**Background**

A start-up watches over depots, solar parks and building sites at night. It needs a four-wheeled outdoor patrol robot that goes its rounds alone. The first units must be with users this season, and their reports will change the details. It will take 60 a year.

**Goals**

- Patrol on paths, gravel and grass at 1.3 m/s or more, with 40 kg of the user's equipment on top.
- Climb a 40% slope and a 120 mm kerb fully laden.
- Work 10 hours on a charge, drawing 140 W on average at most.
- See all round, see ahead in colour and depth, know its position, listen, speak, light its way and report by mobile network.
- Recharge itself at a dock. Its battery can also be exchanged by hand, without tools.

**Constraints**

- It passes a 750 mm gate, turns round on a path 1.25 m wide, and fits under a shelf at 800 mm in the service van.
- It weighs at most 90 kg unladen, for the van's lift.
- Protection is IP55 to IEC 60529, from -10 to 45 °C.
- The dock exists. It gives 12 A at 48 V through two spring contacts, one above the other at a pitch of 20 mm. Their middle is 236 mm above the ground and is set on site by up to 15 mm either way. They sit on a head 150 mm wide that stands 120 mm out. The robot arrives within 35 mm to either side.
- A bystander on either side can stop it, and no single wiring fault may defeat that stop.
- Without power it stays put on the slope. After a breakdown one person can push it away.
- A damaged wheel drive is exchanged on site with hand tools.
- The maker has a general machine and sheet-metal shop, and suppliers for castings, mouldings, rubber, gears, printed parts, electronics and finishing.

The designer's answer:

**What the ground asks of each wheel**

I plan for 75 kg plus 40 kg of payload. That puts 115 × 9.81 / 4 = 282 N on each wheel on average, and I take three times that, 846 N, for hitting a kerb.

- The slope pulls with 115 × 9.81 × 0.371 = 419 N, or 67 N m on tyres of 160 mm radius. If the rear pair did all the work, each would need 34 N m.
- Turning on the spot drags the tyres sideways. At a friction of 0.8 a wheel needs 282 × 0.8 × 0.16 = 36 N m, and 48 N m if it carries a third more than its share.

**Turning on a 1.25 m path**

Car steering loses at once. With a 553 mm wheelbase and 35° of lock, the middle of the rear axle alone runs on a circle of 1.58 m. Four steered wheels would turn in place, but a 320 × 112 tyre sweeps 339 mm as it swivels. Two of them leave 72 mm of a 750 mm gate for the body. So the wheels stay straight and the robot steers by driving its sides at different speeds. The price is tyre wear and the turning torque above.

**Torque inside the rim**

Two motors in the body with a chain down each side would take the battery's room, and the chains would have to follow sprung wheels through grit. I put a motor in each hub. The frameless motor, 115 mm across, gives 4.3 N m. Driving the wheel directly would take about eleven times that, so it gets a planetary gear.

The axle stands still, so the planet carrier does too, and the ring gear turns the wheel. A sun of 12 teeth and a ring of 144 give 12 to 1. At 96% efficiency that is 49 N m rated, and 84 N m at the drive's current limit. At 90 rpm the robot does 1.5 m/s.

Three planets of 66 teeth, module 0.8, only just fit side by side. Their centres are 54.04 mm apart and unshifted gears would be 54.4 mm across. Shifting the teeth inward by 0.4 module makes them 53.76 mm and leaves 0.28 mm. The opposite shift on the sun keeps its 12 teeth free of undercut.

Sun shaft, planets, pins and ring are 42CrMo4. The aluminium hub shell is shrunk onto the ring, and three pins carry the torque if heat slackens the fit. The wheel runs on two ball bearings with centres 94 mm apart. The outer one sits on the planet carrier, which the planet pins alone support. That saves depth, but it puts wheel load through the pins.

The 25 mm axle is hollow for the cables. A kerb hit bends it at the arm with 846 N × 93 mm = 79 N m, about 81 MPa with both keyways on the bending side. Tempered steel carries that easily.

**Keeping four tyres down**

A rigid frame on four wheels lifts one on uneven ground, and a lifted wheel neither drives nor steers. Each wheel therefore hangs on a swing arm 242 mm long. The front arms lead and the rear arms trail, from pivots near the middle. Long, flat arms keep traction from shifting much weight between wheels.

The wheel moves 25 mm up and 8 mm down, with rubber at both ends. The spring gives 13.3 N/mm at the wheel. Centred on its screws, 160 mm behind the robot's middle, the payload puts 155 N on each rear wheel and sinks it by 12 mm.

The arm is milled from 16 mm 7075 plate, because the tyre's middle lies 101 mm outside the plate's own middle and twists it. Its hub turns on two sealed bearings on a 20 mm steel pin. A kerb hits almost level, where the spring hardly helps, and bends the pin with 846 × 0.134 = 113 N m, or 144 MPa.

**A low box for the battery**

A battery under the deck would be easy to reach but would put its 12 kg high up. It lies in a low box between the arms instead, whose 8 mm side plates also hold the pivots. It slides out at the tail on polyethylene guides, past two spring latches, behind a door with four knurled screws.

The battery holds 48 V × 29 Ah = 1392 Wh. I estimate 130 W on patrol: 62 for electronics, 15 for brakes, 8 for the converter and 45 for rolling. With 5% kept back, that gives 10.2 hours.

**A shell for sixty a year**

Injection moulding needs a tool that 60 a year can't justify, nor can it wait for users' reports. Folded sheet would leave long seams to seal. I vacuum-form the shell from 6 mm ABS on one tool. This asks for about 1° of draft, 8 mm creases and no undercuts. The chin and the wheel-arch skins are therefore separate pieces in sintered nylon, bonded in.

Sintering also suits the vents, where air rises over a weir and water drains away before the filter. Plates and covers are laser-cut and need no tools, so they are quick to change.

ABS moves more with temperature than the aluminium under it. Its screws pass through 10 mm holes under thick washers, and a soft 5 mm foam strip seals its lower edge.

**Payload, mast and view**

The 2 mm deck keeps water out and carries only light fittings. Payload screws into four M6 threads, on a 260 mm square, in an 8 mm frame below. Posts lead its 400 N to the floor. The lidar stands on a mast, and its window begins 49 mm above the aerial dome. The depth camera looks out of the nose.

**Stopping, holding, pushing**

There is a stop button on each side of the deck. Both act on two channels of a safety relay, which cuts the drives' power, their torque inputs and the brakes' supply.

The front brakes, 40 N m each, act on the wheels themselves, so a broken gear doesn't free them. The rear brakes sit inside the rotors and hold 4.5 × 12 = 54 N m at the wheel. They weigh 0.4 kg each against 1.4. Either pair alone exceeds the slope's 67 N m. A button on the tail opens all four while it is held.

**Leads that come off with the wheel**

Each hub's motor and encoder cables leave through the axle, run under a cover on the arm, loop beside the pivot and pass the floor in a split gland. The plugs fit through the gland's hole. To exchange a corner, open the deck, unplug it, open the gland and undo the pivot and damper nuts.

**Order of assembly**

The box, rails and floor come first, then drives, boards and charging panel. Hub motors are closed on the bench, joined to their arms and slid onto the pins. The computer tray, the fitted-out shell, the deck with its mast and the hood follow. The battery and its door come last.

**Check against the brief**

- Gate: met, 670 mm over the hub caps. Turning: met, 1.10 m corner to corner. Height: met, 692 mm.
- Mass: met, 75 kg.
- Payload: met for 40 kg. Each thread's 98 N, 30 mm from a post, puts about 12 MPa into the frame. The aerial dome stands 80 mm high amid its screws, so equipment must go round it, and above 129 mm it hides part of the lidar's view. Speed: met, 1.5 m/s.
- Slope: met, 34 of 49 N m. At full speed it takes 629 W at the tyres, of the 1056 W that the drives may draw.
- Kerb: to be tested, tail first. Nose first the laden robot fails by 3 N m a wheel. With the payload centred on its screws, the rear wheels bear nearly all the weight as they climb. Each then needs up to 564 N × 0.155 m = 87 N m, against 84 peak, and the lugs must bite the kerb's edge. The robot is then also close to tipping backwards. The mast bars the payload from moving forward, so the laden robot has still to be programmed to turn and climb tail first, with equipment low enough for the lidar to watch the way. With the centre of mass 160 × 40 / 115 = 56 mm behind the middle and, I guess, 0.4 m up, the nose wheels then bear about 70% of the 1128 N as they climb, and need 395 N × 0.155 m = 61 N m each, of 84 peak. Even with the tail wheels pulling at a friction of 0.8, the nose wheels need about 1.5 at the edge, more than rubber gives. Unless a kerb test shows that the lugs hook on, larger wheels are needed.
- 140 W: to be tested. 10 hours: missed in frost and with age. By estimate, only 2% is in hand with a new, warm battery. Frost and age take more, so a larger one has to be sized.
- Seeing, position, sound, light and network: met by bought units.
- Dock: met. The bars lie 85 mm behind the tyres' front and are flat for 39 mm to either side. Their middle is 235.5 mm up, and the payload lowers it by 2 mm, within the bars' half height of 6.5 mm.
- Battery exchange without tools: met.
- IP55: to be tested, above all the vents with their coarse filters. Pores of about 0.8 mm let the test dust in, so a finer filter must be chosen.
- -10 to 45 °C: to be tested. About 70 W of heat in one fan's free flow of 11 m³/h warms the air by about 20 K, and filters cut that flow. At 45 °C that makes 65 °C, and the computer bears 70. A fifth less flow uses that up, so larger fans have to be matched to the filters. Charging in frost ruins LiFePO4 cells, so the battery refuses charge below 0 °C, and the dock first feeds its 100 W heater. Warming the 12 kg from -10 to 5 °C, at about 1 kJ/kg K, takes 180 kJ or half an hour, and longer for what the box loses.
- Stop from either side: missed. It works with sound wiring. Its behaviour under faults is to be tested, but a short between the release button's wires surely keeps all brakes open on a slope. The button needs a second contact on its own cable, and only both together may open the brakes. The brake board's circuit for this has to be worked out, so that no single short gets past both.
- Holding without power: met, 188 N m against 67.
- Pushing: missed. It works only while the battery and the 24 V supply do. With a dead battery the rear brakes need a charger or a spare battery. The release button must get a small 24 V reserve battery, kept charged by that supply, which feeds the brakes only through both of the button's contacts. Its size, its place and its charging circuit have to be worked out.
- Wheel drive exchange: to be tested.
- First units this season: not shown. Suppliers' delivery times have to be asked.

Two more weak spots remain. Very grippy ground can ask more than the rated torque in a turn, so long turns there will heat the motors. The front brake covers hang 98 mm above the ground, beside the tyres. Before release the drives must limit torque by winding temperature, and a stone's blow on the 3 mm covers must be worked out.

The model has neither the release button's second contact and cable nor the reserve battery, and both hold up release.

design.py (build123d, millimetres) builds the pieces and their assembly, and ends with product, the parts list, where each made piece names the folder of its shop programs. Its other words: bodies: what moves as one, the first standing still; joins: how the copies of a body hold; joints: a tree, each at 0 in the pose drawn; stops: copies that meet at the end of a range; loops: pins that close a linkage; couples: gears, screws, belts and cables; rolls: how it runs on the floor; springs: their two ends; order: each copy with the way it comes from, and how far; show: about six seconds of the product at work; along: threaded on before the wire is fixed; carries: the load of its use; yearly: how many are made in a year; spec: the ratings, loads, sizes and flows of such a product; drives: what moves each axis; tools: tool points with their payload; harnesses: wires and cables with their ends, holds and runs, cut to length. Part 1 of 5:

FILE: design.py
"""Skid-steered outdoor patrol robot: four geared hub motors on sprung swing arms under a faceted shell.

The nose points to -y, +x is the robot's left, and the origin lies on the ground amid the wheels.
"""
import math
from functools import cache

from build123d import *


# ---------------------------------------------------------------- axes
WHEELBASE, TRACK = 553, 548
TYRE_D, TYRE_W, TREAD_PITCHES, LUG_H = 320, 112, 14, 7
AXLE_Y, AXLE_Z = WHEELBASE / 2, TYRE_D / 2
PIVOT_Y, PIVOT_Z = 40, 213  # long, flat swing arms, so that traction shifts little weight from wheel to wheel
DROOP, BUMP = 2, 6  # degrees of arm travel, 33 mm at the wheel
CORNERS = {"front left": (1, -1), "front right": (-1, -1), "rear left": (1, 1), "rear right": (-1, 1)}
SIDES = (1, -1)

# ---------------------------------------------------------------- shell
SHELL_X, NOSE_Y, TAIL_Y = 315, -350, 350
FLOOR_Z, DECK_Z, WAIST_Z = 294, 488, 371
SHELL_WALL, CREASE_R = 3.7, 8  # round creases for the forming tool
DRAFT = 1.05  # upright walls lean in about the waist
CHEEK_Y, HAUNCH_Y, CORNER_ANGLE = -182, 220, 30
RIDGE_Y, HOOD_ANGLE = -78, 15
BEVEL_W, BEVEL_H = 26, 45
COVER_T, GASKET_GAP, GASKET_T, FLANGE_W = 2, 1, 1.5, 20
RIM_Z, FLOOR_GASKET_W, FLOOR_GASKET_T = FLOOR_Z + 3.5, 6, 5  # a thick foam strip takes up the scatter of the shell's height
ARCH_X, LINER_T, KNEE_R = 177, 3, 4
LINER_LAP, LINER_LAP_T = 13, 2  # each liner's bonding flange
# Wheel arches as (y, z) from the flank: foot, a point on the arc, end of the arc, then straight on.
FRONT_ARCH = [(-123, 292), (-181, 344), (-312, 346), (-370, 346)]
REAR_ARCH = [(87, 292), (101, 317), (128, 334), (224, 361), (370, 361)]
ARCH_KNEE_Z, ARCH_RISE = 327, 24  # from the inner wall the arch's roof rises outward at this angle
CHIN_Y, CHIN_Z = -334, 301
CUP_D, CUP_DEPTH, CUP_WALL, CUP_Z = 27, 18, 3, 336
CUP_HOLE, CUP_SCREW_HOLE = CUP_D + 2.5, 10  # for the cup's spigot in the shell; room round the screw for the shell to grow
SHELL_WASHER = (6.4, 17, 3)  # DIN 7349, thick enough to bridge that room
NOSE_CUP_X, FLANK_CUP_YS = 134.5, (-88, 52)
LAMP_X, LAMP_DROP, LAMP_D, LAMP_THREAD = 200, 11, 22, 10
VENT_L, VENT_W, VENT_PITCH, VENT_COUNT = 39, 3.2, 10, 4
BEZEL_SPAN, BEZEL_R, BEZEL_DEPTH, BEZEL_SCREW_R = 132, 42.5, 22, 33
BEZEL_GAP = 0.4  # the bezel bears on the pane alone
PANE_R, PANE_T, CAMERA_HOLE = 30, 2, (80, 19)
NOSE_HOLE = (BEZEL_SPAN + 50, 50)
CAMERA_SIZE, CAMERA_PITCH = (90, 25, 25), 45
FAN_SIZE, FAN_T, FAN_PITCH, FAN_SEAT, FAN_RISE = 40, 10, 32, 35, 13
FILTER_D, FILTER_T, FILTER_SEAT = 37, 3, 27
TRAP_W, TRAP_YS, TRAP_DEPTH, TRAP_WALL = 42, (-17, 31), 25, 2  # the water trap between each vent and its filter
WEIR_DEPTH, WEIR_TOP, WEIR_LIP, DRAIN_W, WEEP = 16, 22, 4, 24, (4, 2)
GRILLE_D, GRILLE_HOLE, GRILLE_BACK, GRILLE_Z = 44, 38, 27, 381
SPEAKER_D = 32
STRIP_W, STRIP_T, STRIP_PLAY, FRONT_STRIP_L, REAR_STRIP_L, REAR_STRIP_Y = 11, 4, 0.1, 120, 236, 72
STRIP_GAP = 0.3  # round each strip, filled with sealant
TAIL_PARTS = {"release": (-115, 16), "power": (-70, 16), "reset": (0, 16), "user": (70, 20)}  # place and thread of each
TAIL_RISE = 55

# ---------------------------------------------------------------- deck
MAST_Y, MAST_D, MAST_H, MAST_WALL, SEAT_H = -28, 98, 99, 3, 9
MIC_RISE, MIC_D, MIC_BODY = 79, 20, 12
LIDAR_BASE, LIDAR_WINDOW, LIDAR_CAP, LIDAR_SCREW_R = 21, 63, 12, 36
STOP_X, STOP_Y, STOP_THREAD = 208, 4, 16
CAP_X, CAP_Y, CAP_THREAD = 242, 233, 16
DOME_Y, DOME_THREAD = 200, 22
DOME_ROWS = [(0, 166), (17, 162), (23, 156), (37, 134), (52, 125), (70, 119), (77, 104), (80, 70)]  # height, width
POST_X, POST_YS, POST_FLATS, PAYLOAD_X = 160, (30, 290), 19, 130

# ---------------------------------------------------------------- lower box and chassis
TUB_X, TUB_Y, TUB_Z, PLATE_T, BELLY_T, FLOOR_T = 121, 324, 178, 8, 3, 5
TUB_TOP = FLOOR_Z - FLOOR_T
TUB_H, PLATE_X, BAY_X = TUB_TOP - TUB_Z, TUB_X - PLATE_T / 2, TUB_X - PLATE_T
RAIL, RAIL_Y = 25, 358
RAIL_X, RAIL_Z = TUB_X + RAIL / 2, TUB_TOP - RAIL / 2
# The arms pry at the side plates: screws over and under each pivot keep the sealed seams shut
RAIL_SCREW_YS, FLOOR_SCREW_YS = (-290, -160, -PIVOT_Y, PIVOT_Y, 160, 290), (-265, -95, 95, 265)
BELLY_SCREW_YS = (-300, -150, -2 * PIVOT_Y, -PIVOT_Y, 0, PIVOT_Y, 2 * PIVOT_Y, 150, 300)
RAIL_SINK_D, RAIL_SCREW_SINK = 11, 7
OUTRIGGER, OUTRIGGER_END, OUTRIGGER_SCREW_XS = 30, 290, (165, 280)
GUSSET_Y, GUSSET_X, GUSSET_Z, GUSSET_TOP_X, GUSSET_SIDE_Z = 240, 168, 229, 157, 252
PANEL_X, PANEL_ZS, PANEL_T, PANEL_NOTCH = 123, (183, 281), 8, (88, 261)
PANEL_SCREW_X, PANEL_SCREW_ZS, END_SCREW_ZS = 68, (189, 273), (212, 250)
PANEL_Z = sum(PANEL_ZS) / 2
PANEL_WINDOWS, BAR_SLEEVE_D = ((150, 56), (206, 32)), 6
BLOCK_BASE, BLOCK_FACE, BLOCK_H = (136, 62), (126, 51), 19
BAR_SIZE, BAR_RISES, BAR_SCREW_X, BAR_PROUD = (91, 13, 12), (13.5, -6.5), 25, 0.5
PILOT_X, PILOT_THREAD, CHARGER_X, CHARGER_THREAD = -88, 12, 86, 20
BULKHEAD_Y, CROSS_SCREW_ZS = -232, (192, 258)
BATTERY_SIZE, SLIDE_T, SLIDE_X, SLIDE_SCREW_YS = (204, 540, 100), 5, 94, (-220, 220)
BUFFER, BUFFER_RISE = (20, 13), 33  # over and under the battery socket
SOCKET_SIZE, SOCKET_PITCH, SOCKET_Z = (44, 24), 60, 229
SLIDE_RAMP = (20, 4)  # length and rise of the lead-ins
DOOR_T, THUMB_SCREW_L = 6, 16
DOOR_GASKET_T, DOOR_GAP, DOOR_GASKET_LIP = 3, 2, 1.2  # the lip presses on the floor plate even if the door hangs low on its screws
LATCH_Y, LATCH_Z, LATCH_THREAD, LATCH_BOLT_D, LATCH_STROKE = 300, 234, 12, 8, 6
GLAND_X, GLAND_Y, GLAND_THREAD, GLAND_H = 157, 62, (20, 1.5), 16
GROMMET_X, GROMMET_Y, GROMMET_D = 40, -282, 20
BRACKET_W, BRACKET_T, BRACKET_FOOT, BRACKET_H, CLINCH_HOLE = 30, 4, 28, 54, 8.7
BRACKET_HOLES, BRACKET_HOLE_D = ((-8, 20), (8, 20)), 4.8

# ---------------------------------------------------------------- swing arm: u toward the pivot, v up, from the axle
ARM_X, ARM_T = 173, 16
ARM_PIVOT = (AXLE_Y - PIVOT_Y, PIVOT_Z - AXLE_Z)
SHOCK_Y, SHOCK_FOOT_Z = 206, 183
ARM_LUG = (AXLE_Y - SHOCK_Y, SHOCK_FOOT_Z - AXLE_Z)
ARM_KNEE, ARM_WAIST, ARM_NECK = (50, -1), (104, 19), (165, 44)
ARM_END_R, ARM_KNEE_R, ARM_WAIST_R, ARM_NECK_R, ARM_EYE_R, ARM_LUG_R = 25, 22, 20, 22, 38, 10
ANCHORS, ARM_COVER_SCREWS = ((40, 11), (40, -11)), ((20, -16), (22, 21))
BOSS_R, BOSS_W, RIDGE_R, ARM_COVER_W, ARM_COVER_WALL, DUCT_END = 28, 27, 20, 37, 2.5, (100, 30)
# The pivot's sizes along x
PIN_D, PIN_THREAD, PIN_FLANGE_D, PIN_FLANGE_T, PIN_PILOT_D, PIN_PILOT_L, PIN_SCREW_R = 20, 12, 54, 8, 16, 6, 21
PIVOT_HUB_D, PIVOT_HUB_XS, PIVOT_FLANGE_T, PIVOT_SCREW_R, PIVOT_COLLAR_T, PIN_END_X = 52, (140, 210), 6, 32, 6, 233
SHOCK_L = RAIL_Z - SHOCK_FOOT_Z
SHOCK_CAP_D, SHOCK_CAP_DROP, SHOCK_SEAT_RISE, SHOCK_BOLT_D, SHOCK_BOLT_L = 38, 13.5, 18, 10, 70
SPRING_D, SPRING_WIRE, SPRING_COILS, SPRING_FREE = 34, 4.5, 6, 68.5  # 27 N/mm, 13.3 N/mm at the wheel
BUMP_STOP_H, REBOUND_H, REBOUND_SQUEEZE = 11, 4, 1.5  # rubber rings on the damper's rod
SPRING_L = SHOCK_L - SHOCK_CAP_DROP - SHOCK_SEAT_RISE
WRAPPED_BUSH_BORE = 8  # shaft diameter
WRAPPED_BUSH_OD = 10  # housing bore
WRAPPED_BUSH_L = 12  # length
WRAPPED_BUSH_WALL = 1.0  # wall thickness
WRAPPED_BUSH_CH = 0.6  # length of the 20 degree lead-in outside

# ---------------------------------------------------------------- hub motor: z outward from the tyre's middle
BEAD_D, BEAD_Z, RIM_D, RIM_T = 152, 26, 168, 3  # 6 inch bead seat
TYRE_BORE = BEAD_D - 3  # the beads before they are stretched on
DISC_D, DISC_Z, HUBCAP_D, HUBCAP_Z = 132, 42, 55, 61
DRUM_D, DRUM_L, DRUM_WALL, LEVER_Z = 125, 45, 3, -70
VALVE_R, VALVE_ANGLE = 71.5, 43
TREAD_ANGLES = (2, 0, 0, 12)
ARM_FACE_Z = ARM_X + ARM_T / 2 - TRACK / 2
ARM_BACK_Z = ARM_FACE_Z - ARM_T
MODULE, SUN_TEETH, PLANET_TEETH, BACKLASH = 0.8, 12, 66, 0.06
RING_TEETH = SUN_TEETH + 2 * PLANET_TEETH  # 12 to 1 with the carrier held
SHIFT = {SUN_TEETH: 0.4, PLANET_TEETH: -0.4, RING_TEETH: -0.4}  # outward, in modules; keeps the sun free of undercut
PLANET_R = MODULE * (SUN_TEETH + PLANET_TEETH) / 2
GEAR_Z, GEAR_W, RING_D = 20, 10, 126
RING_SHRINK = 0.16  # on the diameter: the hub shell is shrunk on at 120 C, and grips up to 100 C
SHELL_BORE, SHELL_END_Z, SHELL_FLOOR_Z, HUB_SCREW_R = 130, -32, 38.5, 70.5
COVER_FACE_Z, COVER_FLOOR_Z, COVER_END_Z, COVER_BOSS_D, COVER_FLATS = -38, -42.5, -64, 60, 54
AXLE_D, AXLE_BORE, AXLE_THREAD, AXLE_END_Z = 25, 12, 24, -118
HEAD_D, HEAD_ZS, HEAD_SCREW_R = 64, (-37, -21), 26.5
HOUSING_D, HOUSING_Z, SLEEVE_D, SEAL_D = 124, -41, 30, 47
STATOR_D, STATOR_BORE, STACK_ZS, WINDING_H = 115, 87, (-22, 3), 6.5
STATOR_SEAT = STATOR_D + 0.05  # H7, the motor maker's bore for bonding; the epoxy cures at 120 C, so the cooler housing always squeezes it
ROTOR_D, ROTOR_BORE, ROTOR_ZS = 85.8, 72, (-24, 5)
GEAR_PLATE_D, GEAR_PLATE_ZS = 117, (10.5, 17.5)
CARRIER_D, CARRIER_ZS = 84, (31, 37)
SHAFT_D, SHAFT_END_Z, MAGNET_Z, PLANET_PIN_D = 10, -17, -22.5, 10
INNER_BEARING_Z, OUTER_BEARING_Z, SUN_BEARING_Z, PLANET_BEARING_Z = -55, 39, 8.5, 22
SHIM, END_PLAY = (20, 28, 0.5), 0.1  # the shim is chosen from 0.1 to 1 mm for the wheel's end play, once both stacks are measured
ENCODER_D, ENCODER_Z, ENCODER_SCREW_R, BOARD_T = 43, -26.6, 18.2, 1.6
ROTOR_KEY, ROTOR_KEY_Z, AXLE_KEY = (3, 3, 22), -4.5, (8, 7, 14)
HOLD_BRAKE_D, HOLD_BRAKE_L, WHEEL_BRAKE_D = 62, 24, 116
BEARINGS = {"6005": (25, 47, 12), "6004": (20, 42, 12), "6001": (12, 28, 8), "6800": (10, 19, 5), "696": (6, 15, 5)}
PRESS, SLIP = 0.03, 0.04  # on the diameter of a shaft
SEAT = {size: outside - 0.012 for size, (_, outside, _) in BEARINGS.items()}  # M7, for a pressed outer ring
# The wheel bearings' outer rings turn under the load: they have C3 clearance and sit in R7 seats, which still grip at 80 C.
WHEEL_SEAT = {size: BEARINGS[size][1] - 0.035 for size in ("6004", "6005")}
JOURNAL = {size: bore + 0.005 for size, (bore, _, _) in BEARINGS.items()}  # k5, for a pressed inner ring

# ---------------------------------------------------------------- electrics
DECK_FRAME_T, DECK_TONGUE, DECK_WINDOW, DECK_WINDOW_Y = 8, (84, -56), (290, 160), 195  # the tongue's width and end
TRAY_T, TRAY_X, TRAY_YS, STUD_L = 4, 171, (15, 305), 25
POST_L = (DECK_Z - COVER_T - DECK_FRAME_T - FLOOR_Z - TRAY_T) / 2  # two posts stand on each other, with the tray between
TRAY_Z = FLOOR_Z + POST_L
POWER_BOARD, POWER_BOARD_Y, LIGHT_BOARD, LIGHT_BOARD_Y, BRAKE_BOARD, BRAKE_BOARD_Y = (160, 120), -200, (110, 70), -80, (110, 60), -8
BOARD_HOLE_D, STANDOFF_H, FOOT_T = 3.2, 8, 4
# A hub's two cables as (offset, diameter): their jackets in grommet and gland, their bare cores in the axle's bung.
JACKETS, CORES = {"motor": (2.7, 7.5), "encoder": (-4.2, 4.5)}, {"motor": (1.8, 6.3), "encoder": (-3.6, 2.7)}
DUCT_GROMMET_D, INSERT_L = 16, 10

PITCH = {2.5: 0.45, 3: 0.5, 4: 0.7, 5: 0.8, 6: 1, 8: 1.25, 12: 1.75}
CLEAR = {2.5: 2.7, 3: 3.4, 4: 4.5, 5: 5.5, 6: 6.6, 8: 9}
FINE = {10: 1, 12: 1, 16: 1, 20: 1.5, 22: 1.5, 24: 1.5}
TAPPING_PILOT = 2.3  # for 2.9 mm screws in nylon
UP, DOWN = (Align.CENTER, Align.CENTER, Align.MIN), (Align.CENTER, Align.CENTER, Align.MAX)
CUT = Mode.SUBTRACT


# ================================================================ features that many pieces share
def tan(degrees):
    return math.tan(math.radians(degrees))


def polar(r, degrees):
    return r * math.cos(math.radians(degrees)), r * math.sin(math.radians(degrees))


def circle_of(r, count, start=0):
    return [polar(r, start + 360 * k / count) for k in range(count)]


def facing(at, way, across=None):
    """The place at a point whose z axis points the given way."""
    return Plane(at, x_dir=across, z_dir=way).location


def both_sides(points):
    """An outline that is symmetric about the y axis, from its half on +x."""
    return [*points, *[(-x, y) for x, y in reversed(points)]]


def chamfered(corners):
    """(radius, z) points of a turned outline from its (diameter, z) or (diameter, z, chamfer) corners."""
    points = [Vector(c[0] / 2, c[1]) for c in corners]
    out = []
    for k, corner in enumerate(corners):
        ways = [(points[j % len(points)] - points[k]).normalized() for j in (k - 1, k + 1)]
        out += [points[k] + way * corner[2] for way in ways] if len(corner) > 2 else [points[k]]
    return [(p.X, p.Y) for p in out]


def outline(points, mode=Mode.ADD):
    """A polygon in the running sketch, whichever way round its points go."""
    area = sum(a[0] * b[1] - a[1] * b[0] for a, b in zip(points, [*points[1:], points[0]]))
    Polygon(*(points if area > 0 else points[::-1]), align=None, mode=mode)


def half_section(*corners):
    """The sketch that is revolved about z for a turned piece."""
    with BuildSketch(Plane.XZ) as sketch:
        outline(chamfered(corners))
    return sketch.sketch


def link(a, ra, b, rb):
    """Two circles and the land between their tangents, in the running sketch."""
    way = math.degrees(math.atan2(b[1] - a[1], b[0] - a[0]))
    spread = math.degrees(math.acos((ra - rb) / math.dist(a, b)))
    for centre, r in ((a, ra), (b, rb)):
        with Locations(centre):
            Circle(r)
    ends = ((a, ra, -1), (b, rb, -1), (b, rb, 1), (a, ra, 1))
    outline([tuple(Vector(c) + Vector(polar(r, way + s * spread)))[:2] for c, r, s in ends])


def disc(d, z0, z1, mode=Mode.ADD):
    with Locations((0, 0, min(z0, z1))):
        Cylinder(d / 2, abs(z1 - z0), align=UP, mode=mode)


def block(length, width, z0, z1, mode=Mode.ADD):
    with Locations((0, 0, min(z0, z1))):
        Box(length, width, abs(z1 - z0), align=UP, mode=mode)


def hexagon(flats, z0, z1, mode=Mode.ADD):
    with BuildSketch(Plane.XY.offset(z0)) as sketch:
        RegularPolygon(flats / 2, 6, major_radius=False)
    extrude(sketch.sketch, z1 - z0, mode=mode)


def oblong(length, width, z0, z1, mode=Mode.ADD, at=((0, 0),)):
    with BuildSketch(Plane.XY.offset(z0)) as sketch:
        with Locations(*at):
            SlotOverall(length, width)
    extrude(sketch.sketch, z1 - z0, mode=mode)


def tapped(m, depth):
    """A blind thread down from the current places, drilled three pitches deeper."""
    disc(m, 0, -depth, CUT)
    disc(m - PITCH[m], 0, -depth - 3 * PITCH[m], CUT)


def countersunk(m, depth):
    """A hole for an ISO 10642 screw, down from the current places."""
    disc(CLEAR[m], 0, -depth, CUT)
    Cone(m / 2, 1.12 * m, 0.62 * m, align=DOWN, mode=CUT)


def nut_thread(d, z0, z1, pitch=None, at=(0, 0)):
    return {"male": False, "d": d, "pitch": pitch or PITCH[d], "from": [*at, z0], "to": [*at, z1]}


def bolt_thread(d, z0, z1, pitch=None):
    return {**nut_thread(d, z0, z1, pitch), "male": True}


# ================================================================ standard parts
CAP_HEADS = {2.5: (4.5, 2), 3: (5.5, 2.5), 4: (7, 3), 5: (8.5, 4), 6: (10, 5)}  # head, key
BUTTON_HEADS = {3: (5.7, 2), 4: (7.6, 2.5), 5: (9.5, 3), 6: (10.5, 4)}


@cache
def make_screw(name):
    standard, size = name.split()
    m, length = map(float, size.lstrip("M").split("x"))
    with BuildPart() as screw:
        disc(m, 0, -length)
        if standard == "ISO4762":
            disc(CAP_HEADS[m][0], 0, m)
            hexagon(CAP_HEADS[m][1], m / 2, m, CUT)
        elif standard == "ISO7380":
            head, key = BUTTON_HEADS[m]
            revolve(half_section((0, 0), (head, 0), (head, 0.08 * m), (0.9 * head, 0.22 * m),
                                 (0.5 * head, 0.55 * m), (0, 0.55 * m)), Axis.Z)
            hexagon(key, 0.2 * m, m, CUT)
        elif standard == "ISO10642":
            Cone(m / 2, 1.12 * m, 0.62 * m, align=DOWN)
            hexagon(BUTTON_HEADS[m][1], -0.45 * m, 0, CUT)
        else:
            revolve(half_section((0, 0), (5.5, 0), (5.5, 2.2, 0.8), (0, 2.2)), Axis.Z)
            block(3, 0.7, 1, 3, CUT)
            block(0.7, 3, 1, 3, CUT)
    return screw.part


@cache
def make_ring(bore, outside, z0, z1):
    """A plain ring: washer, bush, insert, or the room of a coil spring."""
    with BuildPart() as ring:
        disc(outside, z0, z1)
        disc(bore, z0, z1, CUT)
    return ring.part


@cache
def make_bearing(size, ring):
    bore, outside, width = BEARINGS[size]
    parting = round(bore + 0.32 * (outside - bore), 1)
    seat, race = (bore, parting) if ring == "inner" else (outside, parting + 0.4)
    with BuildPart() as bearing:
        revolve(half_section((seat, 0, 0.3), (race, 0), (race, width), (seat, width, 0.3)), Axis.Z)
    return bearing.part


def make_wrapped_bush():
    lead = WRAPPED_BUSH_CH * math.tan(math.radians(20))
    with BuildPart() as bush:
        Cylinder(WRAPPED_BUSH_OD / 2, WRAPPED_BUSH_L, align=(Align.CENTER, Align.CENTER, Align.MIN))
        chamfer(bush.edges().filter_by(GeomType.CIRCLE), WRAPPED_BUSH_CH, lead, reference=bush.faces().filter_by(GeomType.CYLINDER)[0])
        Cylinder(WRAPPED_BUSH_BORE / 2, 3 * WRAPPED_BUSH_L, mode=Mode.SUBTRACT)
        chamfer(bush.edges().filter_by(GeomType.CIRCLE).filter_by(lambda e: abs(e.radius - WRAPPED_BUSH_BORE / 2) < 0.01), 0.2 * WRAPPED_BUSH_WALL)
        with Locations((0, -WRAPPED_BUSH_OD / 2, 0)):
            Box(0.1 + 0.008 * WRAPPED_BUSH_OD, WRAPPED_BUSH_OD, 3 * WRAPPED_BUSH_L, mode=Mode.SUBTRACT)  # the joint
    return bush.part


@cache
def make_nut(m, flats, height):
    with BuildPart() as nut:
        hexagon(flats, 0, height)
        disc(m, 0, height, CUT)
    return nut.part


def make_panel_nut(m):
    return make_nut(m, m + 3, 3)


@cache
def make_lock_nut(m, flats, height):
    with BuildPart() as nut:
        add(make_nut(m, flats, height))
        revolve(half_section((m, height), (0.94 * flats, height), (0.8 * flats, height + 0.3 * m), (m, height + 0.3 * m)), Axis.Z)
    return nut.part


@cache
def make_stud():
    with BuildPart() as stud:
        disc(6, 0, -STUD_L)
    return stud.part


@cache
def make_dowel(d, length):
    with BuildPart() as dowel:
        revolve(half_section((0, 0), (d, 0, 0.3), (d, length, 0.3), (0, length)), Axis.Z)
    return dowel.part


@cache
def make_clinch_nut():
    with BuildPart() as nut:
        revolve(half_section((6, -0.9), (CLINCH_HOLE, -0.9), (CLINCH_HOLE, 0), (11, 0), (11, 4), (6, 4)), Axis.Z)
    return nut.part


@cache
def make_buffer():
    d, height = BUFFER
    with BuildPart() as buffer:
        Cone(0.42 * d, d / 2, height, align=DOWN)
    return buffer.part


@cache
def make_key(size, square=False):
    width, height, length = size
    with BuildPart() as key:
        (block if square else oblong)(length, width, 0, height)
    return key.part


@cache
def make_shoulder_screw(d, length, m, thread, head, head_h):
    with BuildPart() as screw:
        disc(m, 0, -thread)
        disc(d - 0.02, 0, length)
        disc(head, length, length + head_h)
        hexagon(d / 2, length + head_h / 2, length + head_h, CUT)
    return screw.part


@cache
def make_eye_bolt():
    with BuildPart() as bolt:
        revolve(half_section((0, -13), (6, -13), (6, 0), (18, 0), (18, 3), (8, 6), (0, 6)), Axis.Z)
        with Locations(Pos(0, 0, 16.5) * Rot(90, 0, 0)):
            Torus(11.5, 3)
    return bolt.part


def cable_holes(cables, z0, z1):
    for x, d in cables.values():
        with Locations((x, 0)):
            disc(d, z0, z1, CUT)


@cache
def make_gland():
    """Its halves close round both cables once their plugs have passed the floor; drawn as one"""
    thread = GLAND_THREAD[0]
    with BuildPart() as gland:
        revolve(half_section((0, -8), (thread, -8), (thread, 0), (22, 0), (22, GLAND_H, 2), (0, GLAND_H)), Axis.Z)
        hexagon(24, 0, 8)
        cable_holes(JACKETS, -8, GLAND_H)
    return gland.part


def make_cable_insert(d, cables):
    """Rubber, slit to each of its holes; the slits are left out"""
    with BuildPart() as insert:
        disc(d, 0, INSERT_L)
        cable_holes(cables, 0, INSERT_L)
    return insert.part


@cache
def make_grommet():
    with BuildPart() as grommet:
        revolve(half_section((16, -2, 0.5), (GROMMET_D, -2), (GROMMET_D + 2, 0), (GROMMET_D, 0), (GROMMET_D, FLOOR_T),
                             (26, FLOOR_T), (26, FLOOR_T + 2, 1), (16, FLOOR_T + 2, 1)), Axis.Z)
    return grommet.part


# ================================================================ shell
def wall_plane(x, y, heading):
    """A drafted upright facet through (x, y) at the waist: z out of the shell, y up."""
    return Plane((x, y, WAIST_Z), x_dir=(*polar(1, heading + 90), 0), z_dir=(*polar(1, heading), tan(DRAFT)))


def bevel_plane(a, b, c):
    """The upward facet through three corners, x from the first to the second."""
    along = Vector(b) - Vector(a)
    normal = along.cross(Vector(c) - Vector(a))
    return Plane(a, x_dir=along, z_dir=normal if normal.Z > 0 else -normal)


def hood_z(y):
    return DECK_Z - (RIDGE_Y - y) * tan(HOOD_ANGLE)


DECK_X = SHELL_X - BEVEL_W
NOSE_X = SHELL_X - (CHEEK_Y - NOSE_Y) * tan(CORNER_ANGLE)
NOSE, TAIL = wall_plane(0, NOSE_Y, -90), wall_plane(0, TAIL_Y, 90)
DECK = Plane.XY.offset(DECK_Z - COVER_T)  # the covers' undersides
HOOD = Plane((0, RIDGE_Y, DECK_Z), x_dir=(1, 0, 0), z_dir=(0, -tan(HOOD_ANGLE), 1)).offset(-COVER_T)
FLANKS = {s: wall_plane(s * SHELL_X, 0, 90 - s * 90) for s in SIDES}
CHEEKS = {s: wall_plane(s * SHELL_X, CHEEK_Y, s * (90 - CORNER_ANGLE) - 90) for s in SIDES}
HAUNCHES = {s: wall_plane(s * SHELL_X, HAUNCH_Y, 90 - s * (90 - CORNER_ANGLE)) for s in SIDES}
DECK_BEVELS = {s: bevel_plane((s * DECK_X, RIDGE_Y, DECK_Z), (s * DECK_X, HAUNCH_Y, DECK_Z),
                              (s * SHELL_X, RIDGE_Y, DECK_Z - BEVEL_H)) for s in SIDES}
HOOD_BEVELS = {s: bevel_plane((s * DECK_X, RIDGE_Y, DECK_Z), (s * DECK_X, CHEEK_Y, hood_z(CHEEK_Y)),
                              (s * SHELL_X, RIDGE_Y, DECK_Z - BEVEL_H)) for s in SIDES}
CHEEK_BEVELS = {s: bevel_plane((s * DECK_X, CHEEK_Y, hood_z(CHEEK_Y)), (s * (NOSE_X - BEVEL_W), NOSE_Y, hood_z(NOSE_Y)),
                               (s * SHELL_X, CHEEK_Y, hood_z(CHEEK_Y) - BEVEL_H)) for s in SIDES}
FACETS = [NOSE, TAIL, DECK.offset(-GASKET_GAP), HOOD.offset(-GASKET_GAP),
          *[pair[s] for pair in (FLANKS, CHEEKS, HAUNCHES, DECK_BEVELS, HOOD_BEVELS, CHEEK_BEVELS) for s in SIDES]]

HOOD_L, HOOD_BREAK = [(RIDGE_Y - y) / math.cos(math.radians(HOOD_ANGLE)) for y in (NOSE_Y + 2, CHEEK_Y)]
DECK_BREAK, DECK_END = HAUNCH_Y + BEVEL_W / tan(CORNER_ANGLE) - 8, TAIL_Y - 4
DECK_OUTLINE = both_sides([(DECK_X, RIDGE_Y + 0.5), (DECK_X, DECK_BREAK),
                           (DECK_X - (DECK_END - DECK_BREAK) * tan(CORNER_ANGLE), DECK_END)])
HOOD_OUTLINE = both_sides([(NOSE_X - BEVEL_W + 1, -HOOD_L), (DECK_X, -HOOD_BREAK), (DECK_X, -0.6)])
DECK_HOLES = [(0, 336), *both_sides([(145, -68), (278, -68), (278, 95), (278, 252), (228, 336)])]
HOOD_HOLES = [(0, -10), (0, -271), *both_sides([(145, -10), (278, -10), (232, -189), (145, -271)])]
COVER_SEATS = [plane.location * Pos(x, y) for plane, holes in ((DECK, DECK_HOLES), (HOOD, HOOD_HOLES)) for x, y in holes]

FRONT_STRIP_Y = (CHEEK_Y + NOSE_Y) / 2
FRONT_STRIPS = [facing((s * (DECK_X + NOSE_X) / 2, FRONT_STRIP_Y, hood_z(FRONT_STRIP_Y) - BEVEL_H / 2), p.z_dir, p.x_dir)
                for s, p in CHEEK_BEVELS.items()]
REAR_STRIPS = [facing((s * (DECK_X + BEVEL_W / 2), REAR_STRIP_Y, DECK_Z - BEVEL_H / 2), p.z_dir, -p.x_dir)
               for s, p in DECK_BEVELS.items()]
GRILLES = [CHEEKS[s].location * Pos(-s * GRILLE_BACK, GRILLE_Z - WAIST_Z) for s in SIDES]
LAMPS = [NOSE.location * Pos(s * LAMP_X, -LAMP_DROP) for s in SIDES]
FANS = [NOSE.location * Pos(s * NOSE_CUP_X, FAN_RISE, -FAN_SEAT) * Rot(0, 180, 0) for s in SIDES]
FAN_HOLES = [(s * FAN_PITCH / 2, s * FAN_PITCH / 2) for s in SIDES]
VENTS = [(s * NOSE_CUP_X, (k - (VENT_COUNT - 1) / 2) * VENT_PITCH) for s in SIDES for k in range(VENT_COUNT)]
BEZEL_HOLES = [*[(k * BEZEL_SPAN / 2, s * BEZEL_SCREW_R) for k in (-1, 0, 1) for s in SIDES],
               *[(s * (BEZEL_SPAN / 2 + BEZEL_SCREW_R), 0) for s in SIDES]]
BEZEL_SEAT = 6
TAIL_SEATS = {name: TAIL.location * Pos(x, TAIL_RISE) for name, (x, _) in TAIL_PARTS.items()}
SHELL_HOLES = [(COVER_SEATS, 4), (GRILLES, GRILLE_HOLE), (LAMPS, LAMP_THREAD + 0.3),
               *[([TAIL_SEATS[name]], m + 0.3) for name, (_, m) in TAIL_PARTS.items()]]
CUP_BACK = CUP_DEPTH + CUP_WALL
# A cup's place is the middle of its back, on the bracket; z points out of the shell and y up.
FLANK_CUPS = [facing((s * (SHELL_X - CUP_BACK), y, CUP_Z), (s, 0, 0), (0, s, 0)) for s in SIDES for y in FLANK_CUP_YS]
NOSE_CUPS = [facing((s * NOSE_CUP_X, NOSE_Y + CUP_BACK, CUP_Z), (0, -1, 0), (1, 0, 0)) for s in SIDES]


@cache
def shell_body(inset=0, bottom=RIM_Z):
    """The solid that the facets enclose, less an inset all round."""
    core = Solid.make_box(800, 900, 400, Plane((-400, -450, 250)))
    for facet in FACETS:
        core = core.split(facet.offset(-CREASE_R), Keep.BOTTOM)
    return core.offset_3d(None, CREASE_R - inset, kind=Kind.ARC).split(Plane.XY.offset(bottom), Keep.TOP)


def arch_front_view(side, grow=0):
    """The wheel well as (x, z): an upright inner wall, then a roof that rises outward."""
    knee = ARCH_KNEE_Z + grow * tan(45 - ARCH_RISE / 2)
    return [(side * (ARCH_X - grow), 270), (side * 340, 270),
            (side * 340, knee + (340 - ARCH_X + grow) * tan(ARCH_RISE)), (side * (ARCH_X - grow), knee)]


@cache
def arch_side_view(end, grow=0):
    """The wheel well as (y, z)."""
    arch = FRONT_ARCH if end < 0 else REAR_ARCH
    with BuildSketch() as view:
        with BuildLine():
            ThreePointArc(*arch[:3])
            Polyline(*arch[2:], (arch[-1][0], 270), (arch[0][0], 270), arch[0])
        make_face()
        if grow:
            offset(amount=grow, kind=Kind.INTERSECTION)
    return view.sketch


@cache
def wheel_well(side, end, grow=0):
    with BuildPart() as well:
        extrude(Plane.YZ * arch_side_view(end, grow), 340, dir=(side, 0, 0))
        with BuildSketch(Plane.XZ):
            outline(arch_front_view(side, grow))
            if end > 0:
                fillet(vertices().sort_by_distance((*arch_front_view(side, grow)[-1], 0))[0], KNEE_R + grow)
        extrude(amount=400, both=True, mode=Mode.INTERSECT)
    return well.part


def hatch(points):
    """The opening under a cover."""
    with BuildSketch() as opening:
        outline(points)
        offset(amount=-FLANGE_W, kind=Kind.INTERSECTION)
        fillet(opening.vertices(), 12)
    return opening.sketch


def strip_outline(length, play=0):
    """A light strip narrows toward its round tips."""
    with BuildSketch() as strip:
        tip, shoulder = length / 2 - 3, length / 2 - 25
        Rectangle(2 * shoulder, STRIP_W + 2 * play)
        for s in SIDES:
            link((s * shoulder, 0), STRIP_W / 2 + play, (s * tip, 0), 3 + play)
    return strip.sketch


@cache
def make_shell():
    with BuildPart() as shell:
        add(shell_body())
        add(shell_body(SHELL_WALL, FLOOR_Z - 10), mode=CUT)
        add([wheel_well(*corner) for corner in CORNERS.values()], mode=CUT)
        with Locations((0, NOSE_Y)):
            block(2 * ARCH_X + 2, 20, 280, ARCH_KNEE_Z, CUT)  # the undercut chin is part of the nose frame
        for plane, points in ((DECK, DECK_OUTLINE), (HOOD, HOOD_OUTLINE)):
            extrude(plane * hatch(points), -7, mode=CUT)
        for places, length in ((FRONT_STRIPS, FRONT_STRIP_L), (REAR_STRIPS, REAR_STRIP_L)):
            for at in places:
                extrude(at * strip_outline(length, STRIP_PLAY), 5, both=True, mode=CUT)
        with BuildSketch(NOSE):
            SlotOverall(*NOSE_HOLE)
            with Locations(*VENTS):
                SlotOverall(VENT_L, VENT_W)
            with Locations(*BEZEL_HOLES):
                Circle(CLEAR[3] / 2)
        extrude(amount=5, both=True, mode=CUT)
        for places, d in SHELL_HOLES:
            with Locations(*places):
                disc(d, 1, -6, CUT)
        with Locations(*FLANK_CUPS, *NOSE_CUPS):
            disc(CUP_HOLE, 0, 30, CUT)
    return shell.part


def chin_profile(inset=0):
    """The chin's outer face as (y, z), from the nose's lower edge down to the floor."""
    return [(NOSE_Y - 0.8 + inset, ARCH_KNEE_Z), (CHIN_Y + inset, CHIN_Z), (CHIN_Y + inset, RIM_Z)]


@cache
def make_arch_liner(side, end):
    """The wheel well's skin, with a flange that lies in the shell's corner and is bonded there."""
    with BuildPart() as liner:
        add(wheel_well(1, end, LINER_LAP))
        add(shell_body(SHELL_WALL + LINER_LAP_T, FLOOR_Z - 10), mode=CUT)
        split(bisect_by=Plane.YZ.offset(ARCH_X - 1))
        with Locations(GRILLES[0]):
            disc(GRILLE_HOLE + 2, 0, -20, CUT)
        with Locations(LAMPS[0]):
            disc(LAMP_D, 0, -20, CUT)
        add(wheel_well(1, end, LINER_T))
        add(wheel_well(1, end), mode=CUT)
        add(shell_body(SHELL_WALL), mode=Mode.INTERSECT)
        with BuildSketch(Plane.YZ):
            outline([*chin_profile(), (NOSE_Y - 1, FLOOR_Z)])
        extrude(amount=ARCH_X + 1, mode=CUT)
        if side < 0:
            mirror(about=Plane.YZ, mode=Mode.REPLACE)
    return liner.part


@cache
def make_screw_cup():
    with BuildPart() as cup:
        disc(CUP_D + 2 * CUP_WALL, 0, CUP_BACK)
        disc(CUP_D + 20, CUP_DEPTH - 2, CUP_BACK)  # bonding flange
        flank = Plane(FLANK_CUPS[0].inverse() * FLANKS[1].location)
        split(bisect_by=flank.offset(-SHELL_WALL), keep=Keep.BOTTOM)
        disc(CUP_HOLE - 0.4, 0, CUP_BACK + 3)  # spigot
        split(bisect_by=flank, keep=Keep.BOTTOM)
        disc(CUP_D, CUP_WALL, CUP_BACK + 3, CUT)
        disc(CUP_SCREW_HOLE, 0, CUP_WALL, CUT)
    return cup.part


def water_trap():
    """The hollow behind a vent. Air rises over a lipped weir; water strikes it and leaves by a drain in the roof of the screw cup."""
    floor, roof = TRAP_YS
    lip, behind = WEIR_DEPTH - WEIR_LIP, WEIR_DEPTH + TRAP_WALL
    with BuildPart() as trap:
        with BuildSketch(Plane((0, 0, 0), x_dir=(0, 0, -1), z_dir=(1, 0, 0))):  # depth and height
            outline([(SHELL_WALL, floor), (WEIR_DEPTH, floor), (WEIR_DEPTH, WEIR_TOP - TRAP_WALL), (lip, WEIR_TOP - TRAP_WALL),
                     (lip, WEIR_TOP), (behind, WEIR_TOP), (behind, floor), (TRAP_DEPTH, floor), (TRAP_DEPTH, roof), (SHELL_WALL, roof)])
        extrude(amount=TRAP_W / 2, both=True)
        with Locations((0, floor - CUP_D / 4)):
            block(DRAIN_W, CUP_D / 2, -SHELL_WALL - TRAP_WALL, -WEIR_DEPTH)
        with Locations((0, floor + WEEP[1] / 2)):
            block(*WEEP, -WEIR_DEPTH, -behind)  # what drips off the filter runs back here
    return trap.part


@cache
def make_nose_frame():
    """The chin, and behind the nose the vents' water traps and the seats of camera, fans, bezel screws and shell screws."""
    face, back = -SHELL_WALL, -SHELL_WALL - 3
    length, height, depth = CAMERA_SIZE
    into_nose = NOSE.location.inverse()
    with BuildPart() as frame:
        with Locations((0, -6)):
            block(2 * (ARCH_X - LINER_T) - 0.4, 82, face, back)
        with Locations(*[into_nose * at for at in NOSE_CUPS]):
            disc(CUP_D + 2 * CUP_WALL, 0, CUP_DEPTH - 0.5)
            disc(CUP_HOLE - 0.4, 0, CUP_BACK + 0.3)  # spigots, which set the frame in the shell
            with Locations((0, CUP_D / 2)):
                block(DRAIN_W + 2 * TRAP_WALL, CUP_D / 2, 0, CUP_DEPTH - 0.5)  # walls of the drain
        with BuildSketch(into_nose * Plane.YZ.location):
            outline([*chin_profile(), *reversed(chin_profile(3.6))])
        extrude(amount=ARCH_X - LINER_T - 0.2, both=True)
        with Locations(*[into_nose * at for at in NOSE_CUPS]):
            disc(CUP_D, CUP_WALL, 30, CUT)
            disc(CUP_SCREW_HOLE, 0, CUP_WALL, CUT)
        block(length - 20, height + 7, back, -depth - 3)  # camera cradle
        block(length + 1, height + 1, 0, -depth, CUT)
        with GridLocations(CAMERA_PITCH, 0, 2, 1):
            disc(CLEAR[3], -depth, -depth - 3, CUT)
        with Locations(*BEZEL_HOLES):
            disc(7.5, face, -13)
            disc(TAPPING_PILOT, face, -13, CUT)
        with Locations(*both_sides([(NOSE_CUP_X, sum(TRAP_YS) / 2)])):
            block(TRAP_W + 2 * TRAP_WALL, TRAP_YS[1] - TRAP_YS[0] + 2 * TRAP_WALL, back, -TRAP_DEPTH - TRAP_WALL)
        with Locations(*both_sides([(NOSE_CUP_X, 0)])):
            add(water_trap(), mode=CUT)
        with Locations(*[into_nose * at for at in FANS]):
            block(FAN_SIZE, FAN_SIZE, 0, TRAP_DEPTH - FAN_SEAT)
            disc(FILTER_D - 4, 0, TRAP_DEPTH - FAN_SEAT, CUT)
            disc(FILTER_D, FILTER_SEAT - FAN_SEAT, FILTER_SEAT + FILTER_T - FAN_SEAT, CUT)  # the filter is tucked in before the fan
            with Locations((0, WEEP[1] - FILTER_D / 2)):
                block(WEEP[0], 2 * WEEP[1], TRAP_DEPTH - FAN_SEAT, FILTER_SEAT - FAN_SEAT, CUT)  # its groove drains into the trap
            with Locations(*FAN_HOLES):
                disc(TAPPING_PILOT, 0, -8, CUT)
    return frame.part


@cache
def make_bezel():
    with BuildPart() as bezel:
        for z, r in ((BEZEL_GAP, BEZEL_R), (BEZEL_DEPTH, BEZEL_R - 3)):
            with BuildSketch(Plane.XY.offset(z)):
                SlotCenterToCenter(BEZEL_SPAN, 2 * r)
        loft()
        for z, r in ((PANE_T + 1.5, PANE_R - 2), (BEZEL_DEPTH, BEZEL_R - 5.5)):
            with BuildSketch(Plane.XY.offset(z)):
                SlotCenterToCenter(BEZEL_SPAN, 2 * r)
        loft(mode=CUT)
        oblong(BEZEL_SPAN + 2 * PANE_R - 4, 2 * PANE_R - 4, 0, PANE_T + 1.5, CUT)
        oblong(BEZEL_SPAN + 2 * PANE_R + 0.6, 2 * PANE_R + 0.6, 0, PANE_T, CUT)
        with Locations(*BEZEL_HOLES):
            disc(CLEAR[3], 0, BEZEL_SEAT, CUT)
            disc(6.4, BEZEL_SEAT, BEZEL_DEPTH, CUT)
        dimple_x, dimple_y = polar(BEZEL_SCREW_R, 45)
        for x, y in ((BEZEL_SPAN / 4, BEZEL_SCREW_R), (BEZEL_SPAN / 2 + dimple_x, dimple_y)):
            with GridLocations(2 * x, 2 * y, 2, 2):
                disc(2.6, 9, BEZEL_DEPTH, CUT)
    return bezel.part


@cache
def make_pane():
    with BuildPart() as pane:
        oblong(BEZEL_SPAN + 2 * PANE_R, 2 * PANE_R, 0, PANE_T)
        oblong(*CAMERA_HOLE, 0, PANE_T, CUT)
    return pane.part


@cache
def make_camera():
    length, height, depth = CAMERA_SIZE
    with BuildPart() as camera:
        oblong(length, height, -depth, -0.3)
        oblong(CAMERA_HOLE[0] - 0.4, CAMERA_HOLE[1] - 0.4, -0.3, PANE_T)
        oblong(CAMERA_HOLE[0] - 5, CAMERA_HOLE[1] - 5, 0, PANE_T, CUT)
        with GridLocations(CAMERA_PITCH, 0, 2, 1):
            disc(3, -depth, 5 - depth, CUT)
        with Locations(CAMERA_PORT):
            block(9, 3.4, 0, -6.5, CUT)  # USB-C
    return camera.part


CAMERA_PORT = facing((-CAMERA_SIZE[0] / 2, 0, -17), (-1, 0, 0), (0, 0, 1))


@cache
def make_camera_glass():
    with BuildPart() as glass:
        oblong(CAMERA_HOLE[0] - 5, CAMERA_HOLE[1] - 5, 0, PANE_T - 0.4)
        for x, d in ((-30, 8), (-10, 9), (19, 8), (32, 6)):
            with Locations((x, 0)):
                disc(d, 0.8, PANE_T, CUT)
    return glass.part


@cache
def make_light_strip(length):
    with BuildPart() as strip:
        extrude(strip_outline(length, STRIP_PLAY - STRIP_GAP), STRIP_T)
    return strip.part


@cache
def make_led_bar(length):
    with BuildPart() as bar:
        block(length - 6, STRIP_W + 7, 0, -4)
    return bar.part


@cache
def make_grille():
    with BuildPart() as grille:
        revolve(half_section((0, 2), (GRILLE_D, 2, 0.8), (GRILLE_D, 0), (GRILLE_HOLE - 0.4, 0), (GRILLE_HOLE - 0.4, -8, 0.5),
                             (SPEAKER_D + 0.4, -8), (SPEAKER_D + 0.4, -2), (SPEAKER_D - 3, -2), (SPEAKER_D - 3, 0), (0, 0)), Axis.Z)
        with BuildSketch():
            for r in (14, 11, 8, 5):
                Circle(r + 0.4)
                Circle(r - 1.1, mode=CUT)
            for turn in (0, 60, 120):
                Rectangle(GRILLE_D, 1.2, rotation=turn, mode=CUT)
            Circle(2)
        extrude(amount=2, mode=CUT)
    return grille.part


@cache
def make_speaker():
    with BuildPart() as speaker:
        revolve(half_section((0, -2), (10, -3), (SPEAKER_D - 4, 0), (SPEAKER_D, 0), (SPEAKER_D, -4),
                             (20, -8), (20, -14), (0, -14)), Axis.Z)
    return speaker.part


@cache
def make_lamp():
    with BuildPart() as lamp:
        revolve(half_section((0, -18), (LAMP_THREAD, -18), (LAMP_THREAD, 0), (LAMP_D, 0), (LAMP_D, 6, 1.8),
                             (15, 6), (15, 3), (0, 3)), Axis.Z)
    return lamp.part


@cache
def make_lens(d, height):
    with BuildPart() as lens:
        disc(d, 0, height)
        fillet(lens.edges().sort_by(Axis.Z)[-1], height / 2)
    return lens.part


@cache
def make_fan():
    with BuildPart() as fan:
        block(FAN_SIZE, FAN_SIZE, 0, FAN_T)
        fillet(fan.edges().filter_by(Axis.Z), 3)
        disc(37.4, 0, FAN_T, CUT)
        disc(21, 1, FAN_T)
        with PolarLocations(14.5, 3, 90):
            block(10, 2.5, FAN_T - 2, FAN_T)
        with PolarLocations(13.8, 7):
            with Locations(Pos(0, 0, 4) * Rot(35, 0, 0)):
                Box(8, 8, 0.8)
        with GridLocations(FAN_PITCH, FAN_PITCH, 2, 2):
            disc(3.5, 0, FAN_T, CUT)
    return fan.part


@cache
def make_vent_filter():
    with BuildPart() as mat:
        disc(FILTER_D, 0, FILTER_T)
    return mat.part


@cache
def make_panel_unit(thread, flange, height, depth):
    """A round button, lamp or socket that a nut holds in a panel."""
    with BuildPart() as unit:
        revolve(half_section((0, -depth), (thread, -depth), (thread, 0), (flange, 0), (flange, height, 0.8),
                             (thread - 3, height), (thread - 3, height - 1), (0, height - 1)), Axis.Z)
    return unit.part


# ================================================================ deck, hood and mast
POSTS = [(s * POST_X, y) for y in POST_YS for s in SIDES]
PAYLOAD_THREADS = [(s * PAYLOAD_X, y) for y in POST_YS for s in SIDES]  # M6 on a square of 260, closed by screws when not in use
MAST_HOLES = both_sides([polar(39, s * 35) for s in SIDES])
DECK_MAST_HOLES = [(x, MAST_Y + y) for x, y in MAST_HOLES]
MAST_PASS_D, MAST_O_RING, MAST_GROOVE = 60, (87, 2), (86.2, 91.8, 0, 1.55)
SPIGOT_O_RING, SPIGOT_GROOVE = (89, 2), (88.9, MAST_D, -4.8, -2)
SEAT_SCREW_DROP, SEAT_SCREW_R = 11, MAST_D / 2 - 1.8


@cache
def make_deck():
    with BuildPart() as deck:
        with BuildSketch():
            outline(DECK_OUTLINE)
            fillet(vertices(), 2)
            holes = [(DECK_HOLES, CLEAR[3] + 0.4), (POSTS + PAYLOAD_THREADS, CLEAR[6]), ([(0, MAST_Y)], MAST_PASS_D),
                     (DECK_MAST_HOLES, CLEAR[4]), ([(0, DOME_Y)], DOME_THREAD + 0.5),
                     (both_sides([(STOP_X, STOP_Y)]), STOP_THREAD + 0.2), (both_sides([(CAP_X, CAP_Y)]), CAP_THREAD + 0.2)]
            for places, d in holes:
                with Locations(*places):
                    Circle(d / 2, mode=CUT)
        extrude(amount=COVER_T)
    return deck.part


@cache
def make_hood():
    with BuildPart() as hood:
        with BuildSketch():
            outline(HOOD_OUTLINE)
            fillet(vertices(), 2)
            with Locations(*HOOD_HOLES):
                Circle(CLEAR[3] / 2 + 0.2, mode=CUT)
        extrude(amount=COVER_T)
    return hood.part


def make_cover_gasket(points, holes):
    with BuildPart() as gasket:
        with BuildSketch():
            outline(points)
            offset(amount=-2, kind=Kind.INTERSECTION)
            add(hatch(points), mode=CUT)
            with Locations(*holes):
                Circle(3.5, mode=CUT)
        extrude(amount=GASKET_T)
    return gasket.part


@cache
def make_mast():
    bore = MAST_D - 2 * MAST_WALL
    with BuildPart() as mast:
        revolve(half_section((MAST_PASS_D + 4, 0), (MAST_D, 0), (MAST_D, MAST_H, 0.5), (bore, MAST_H, 0.5),
                             (bore, 8), (MAST_PASS_D + 4, 8)), Axis.Z)
        with Locations(*MAST_HOLES):
            disc(5, 0, 8, CUT)  # for M4 inserts
        add(make_ring(*MAST_GROOVE), mode=CUT)
        with Locations(facing((0, -MAST_D / 2, MIC_RISE), (0, -1, 0))):
            disc(MIC_D, -2.5, 0.5)
            disc(MIC_BODY + 0.3, 1, -6, CUT)
        with Locations(*[facing((s * SEAT_SCREW_R, 0, MAST_H - SEAT_SCREW_DROP), (s, 0, 0)) for s in SIDES]):
            disc(CLEAR[3], 0, -4, CUT)
            disc(6.2, 0, 4, CUT)
    return mast.part

@cache
def make_lidar_seat():
    spigot = MAST_D - 2 * MAST_WALL - 0.6
    with BuildPart() as seat:
        revolve(half_section((44, SEAT_H), (MAST_D, SEAT_H, 0.5), (MAST_D, 0, 0.5), (spigot, 0), (spigot, -16, 1),
                             (80, -16), (80, SEAT_H - 5), (44, SEAT_H - 5)), Axis.Z)
        add([make_ring(*SPIGOT_GROOVE), Pos(0, 0, SEAT_H - MAST_GROOVE[3]) * make_ring(*MAST_GROOVE)], mode=CUT)
        with Locations((0, -MAST_D / 2)):
            block(MIC_BODY + 8, 24, -8, -16, CUT)  # clears the microphone
        with PolarLocations(LIDAR_SCREW_R, 3, 90):
            disc(CLEAR[3], 0, SEAT_H, CUT)
        with Locations(facing((0, 0, -SEAT_SCREW_DROP), (1, 0, 0))):
            disc(TAPPING_PILOT, -MAST_D, MAST_D, CUT)
    return seat.part


@cache
def make_lidar_base():
    with BuildPart() as base:
        disc(MAST_D, 0, LIDAR_BASE)
        with BuildSketch(*[Plane.XY.offset(z) for z in (5, 9.5, 14)]):  # cooling grooves, broken by the name plate
            Circle(MAST_D)
            Circle(MAST_D / 2 - 1.2, mode=CUT)
            with Locations((0, -MAST_D)):
                Rectangle(42, 2 * MAST_D, mode=CUT)
        extrude(amount=1.8, mode=CUT)
        with PolarLocations(LIDAR_SCREW_R, 3, 90):
            disc(3, 0, 7, CUT)
        disc(14, 0, -6)  # cable outlet
    return base.part


@cache
def make_lidar_window():
    with BuildPart() as window:
        disc(MAST_D - 1, 0, LIDAR_WINDOW)
    return window.part


@cache
def make_lidar_cap():
    with BuildPart() as cap:
        disc(MAST_D, 0, LIDAR_CAP)
        fillet(cap.edges().sort_by(Axis.Z)[-1], 2.5)
    return cap.part


@cache
def make_microphone():
    with BuildPart() as mic:
        revolve(half_section((0, -16), (MIC_BODY, -16), (MIC_BODY, 0), (MIC_D, 0), (MIC_D, 3, 1.5),
                             (11, 3), (11, 9, 1.5), (5, 9), (5, 8), (0, 8)), Axis.Z)
    return mic.part


@cache
def make_dome():
    with BuildPart() as dome:
        for rows in (DOME_ROWS[:2], DOME_ROWS[1:3], DOME_ROWS[2:6], DOME_ROWS[5:]):  # skirt, shoulder, hollow flank, crown
            for z, width in rows:
                with BuildSketch(Plane.XY.offset(z)):
                    RectangleRounded(width, width, 0.33 * width)
            loft()
        disc(DOME_THREAD, 0, -12)
    return dome.part


@cache
def make_stop_body():
    with BuildPart() as body:
        revolve(half_section((0, -28), (STOP_THREAD - 1, -28), (STOP_THREAD - 1, -10), (STOP_THREAD, -10), (STOP_THREAD, 0),
                             (46, 0), (46, 0.8), (24, 0.8), (24, 9), (22, 14), (0, 14)), Axis.Z)
    return body.part


@cache
def make_stop_head():
    with BuildPart() as head:
        disc(25, 18, 35)
        fillet(head.edges().sort_by(Axis.Z)[-1], 3)
        disc(21, 14, 18)
    return head.part


@cache
def make_deck_cap():
    with BuildPart() as cap:
        revolve(half_section((0, -9), (CAP_THREAD, -9), (CAP_THREAD, 0), (54, 0), (54, 2, 1), (24, 2), (24, 4),
                             (30, 4), (30, 8, 1), (0, 8)), Axis.Z)
    return cap.part


# ================================================================ charging panel: z out of the nose, y up
PANEL = facing((0, -TUB_Y, PANEL_Z), (0, -1, 0), (1, 0, 0))
FRAME_HOLES = [(k * PANEL_SCREW_X, z) for z in PANEL_SCREW_ZS for k in (-1, 0, 1)]
END_HOLES = [(s * PLATE_X, z) for z in END_SCREW_ZS for s in SIDES]
PANEL_HOLES = [(x, z - PANEL_Z) for x, z in FRAME_HOLES + END_HOLES]
BAR_SEAT = PANEL_T + BLOCK_H + BAR_PROUD - BAR_SIZE[2]
BAR_BACK, BAR_TAP = BAR_SEAT - 4, 7.5
BAR_HOLES = [(s * BAR_SCREW_X, rise) for rise in BAR_RISES for s in SIDES]


def panel_seal(play=0):
    """A band round the opening behind the panel, inside its screws."""
    with BuildSketch() as band:
        for grow, mode in ((6.5 + play, Mode.ADD), (1.5 - play, CUT)):
            for width, height in PANEL_WINDOWS:
                RectangleRounded(width + 2 * grow, height + 2 * grow, 5 + grow, mode=mode)
    return band.sketch


@cache
def make_panel_gasket():
    with BuildPart() as gasket:
        extrude(panel_seal(), GASKET_T)
    return gasket.part
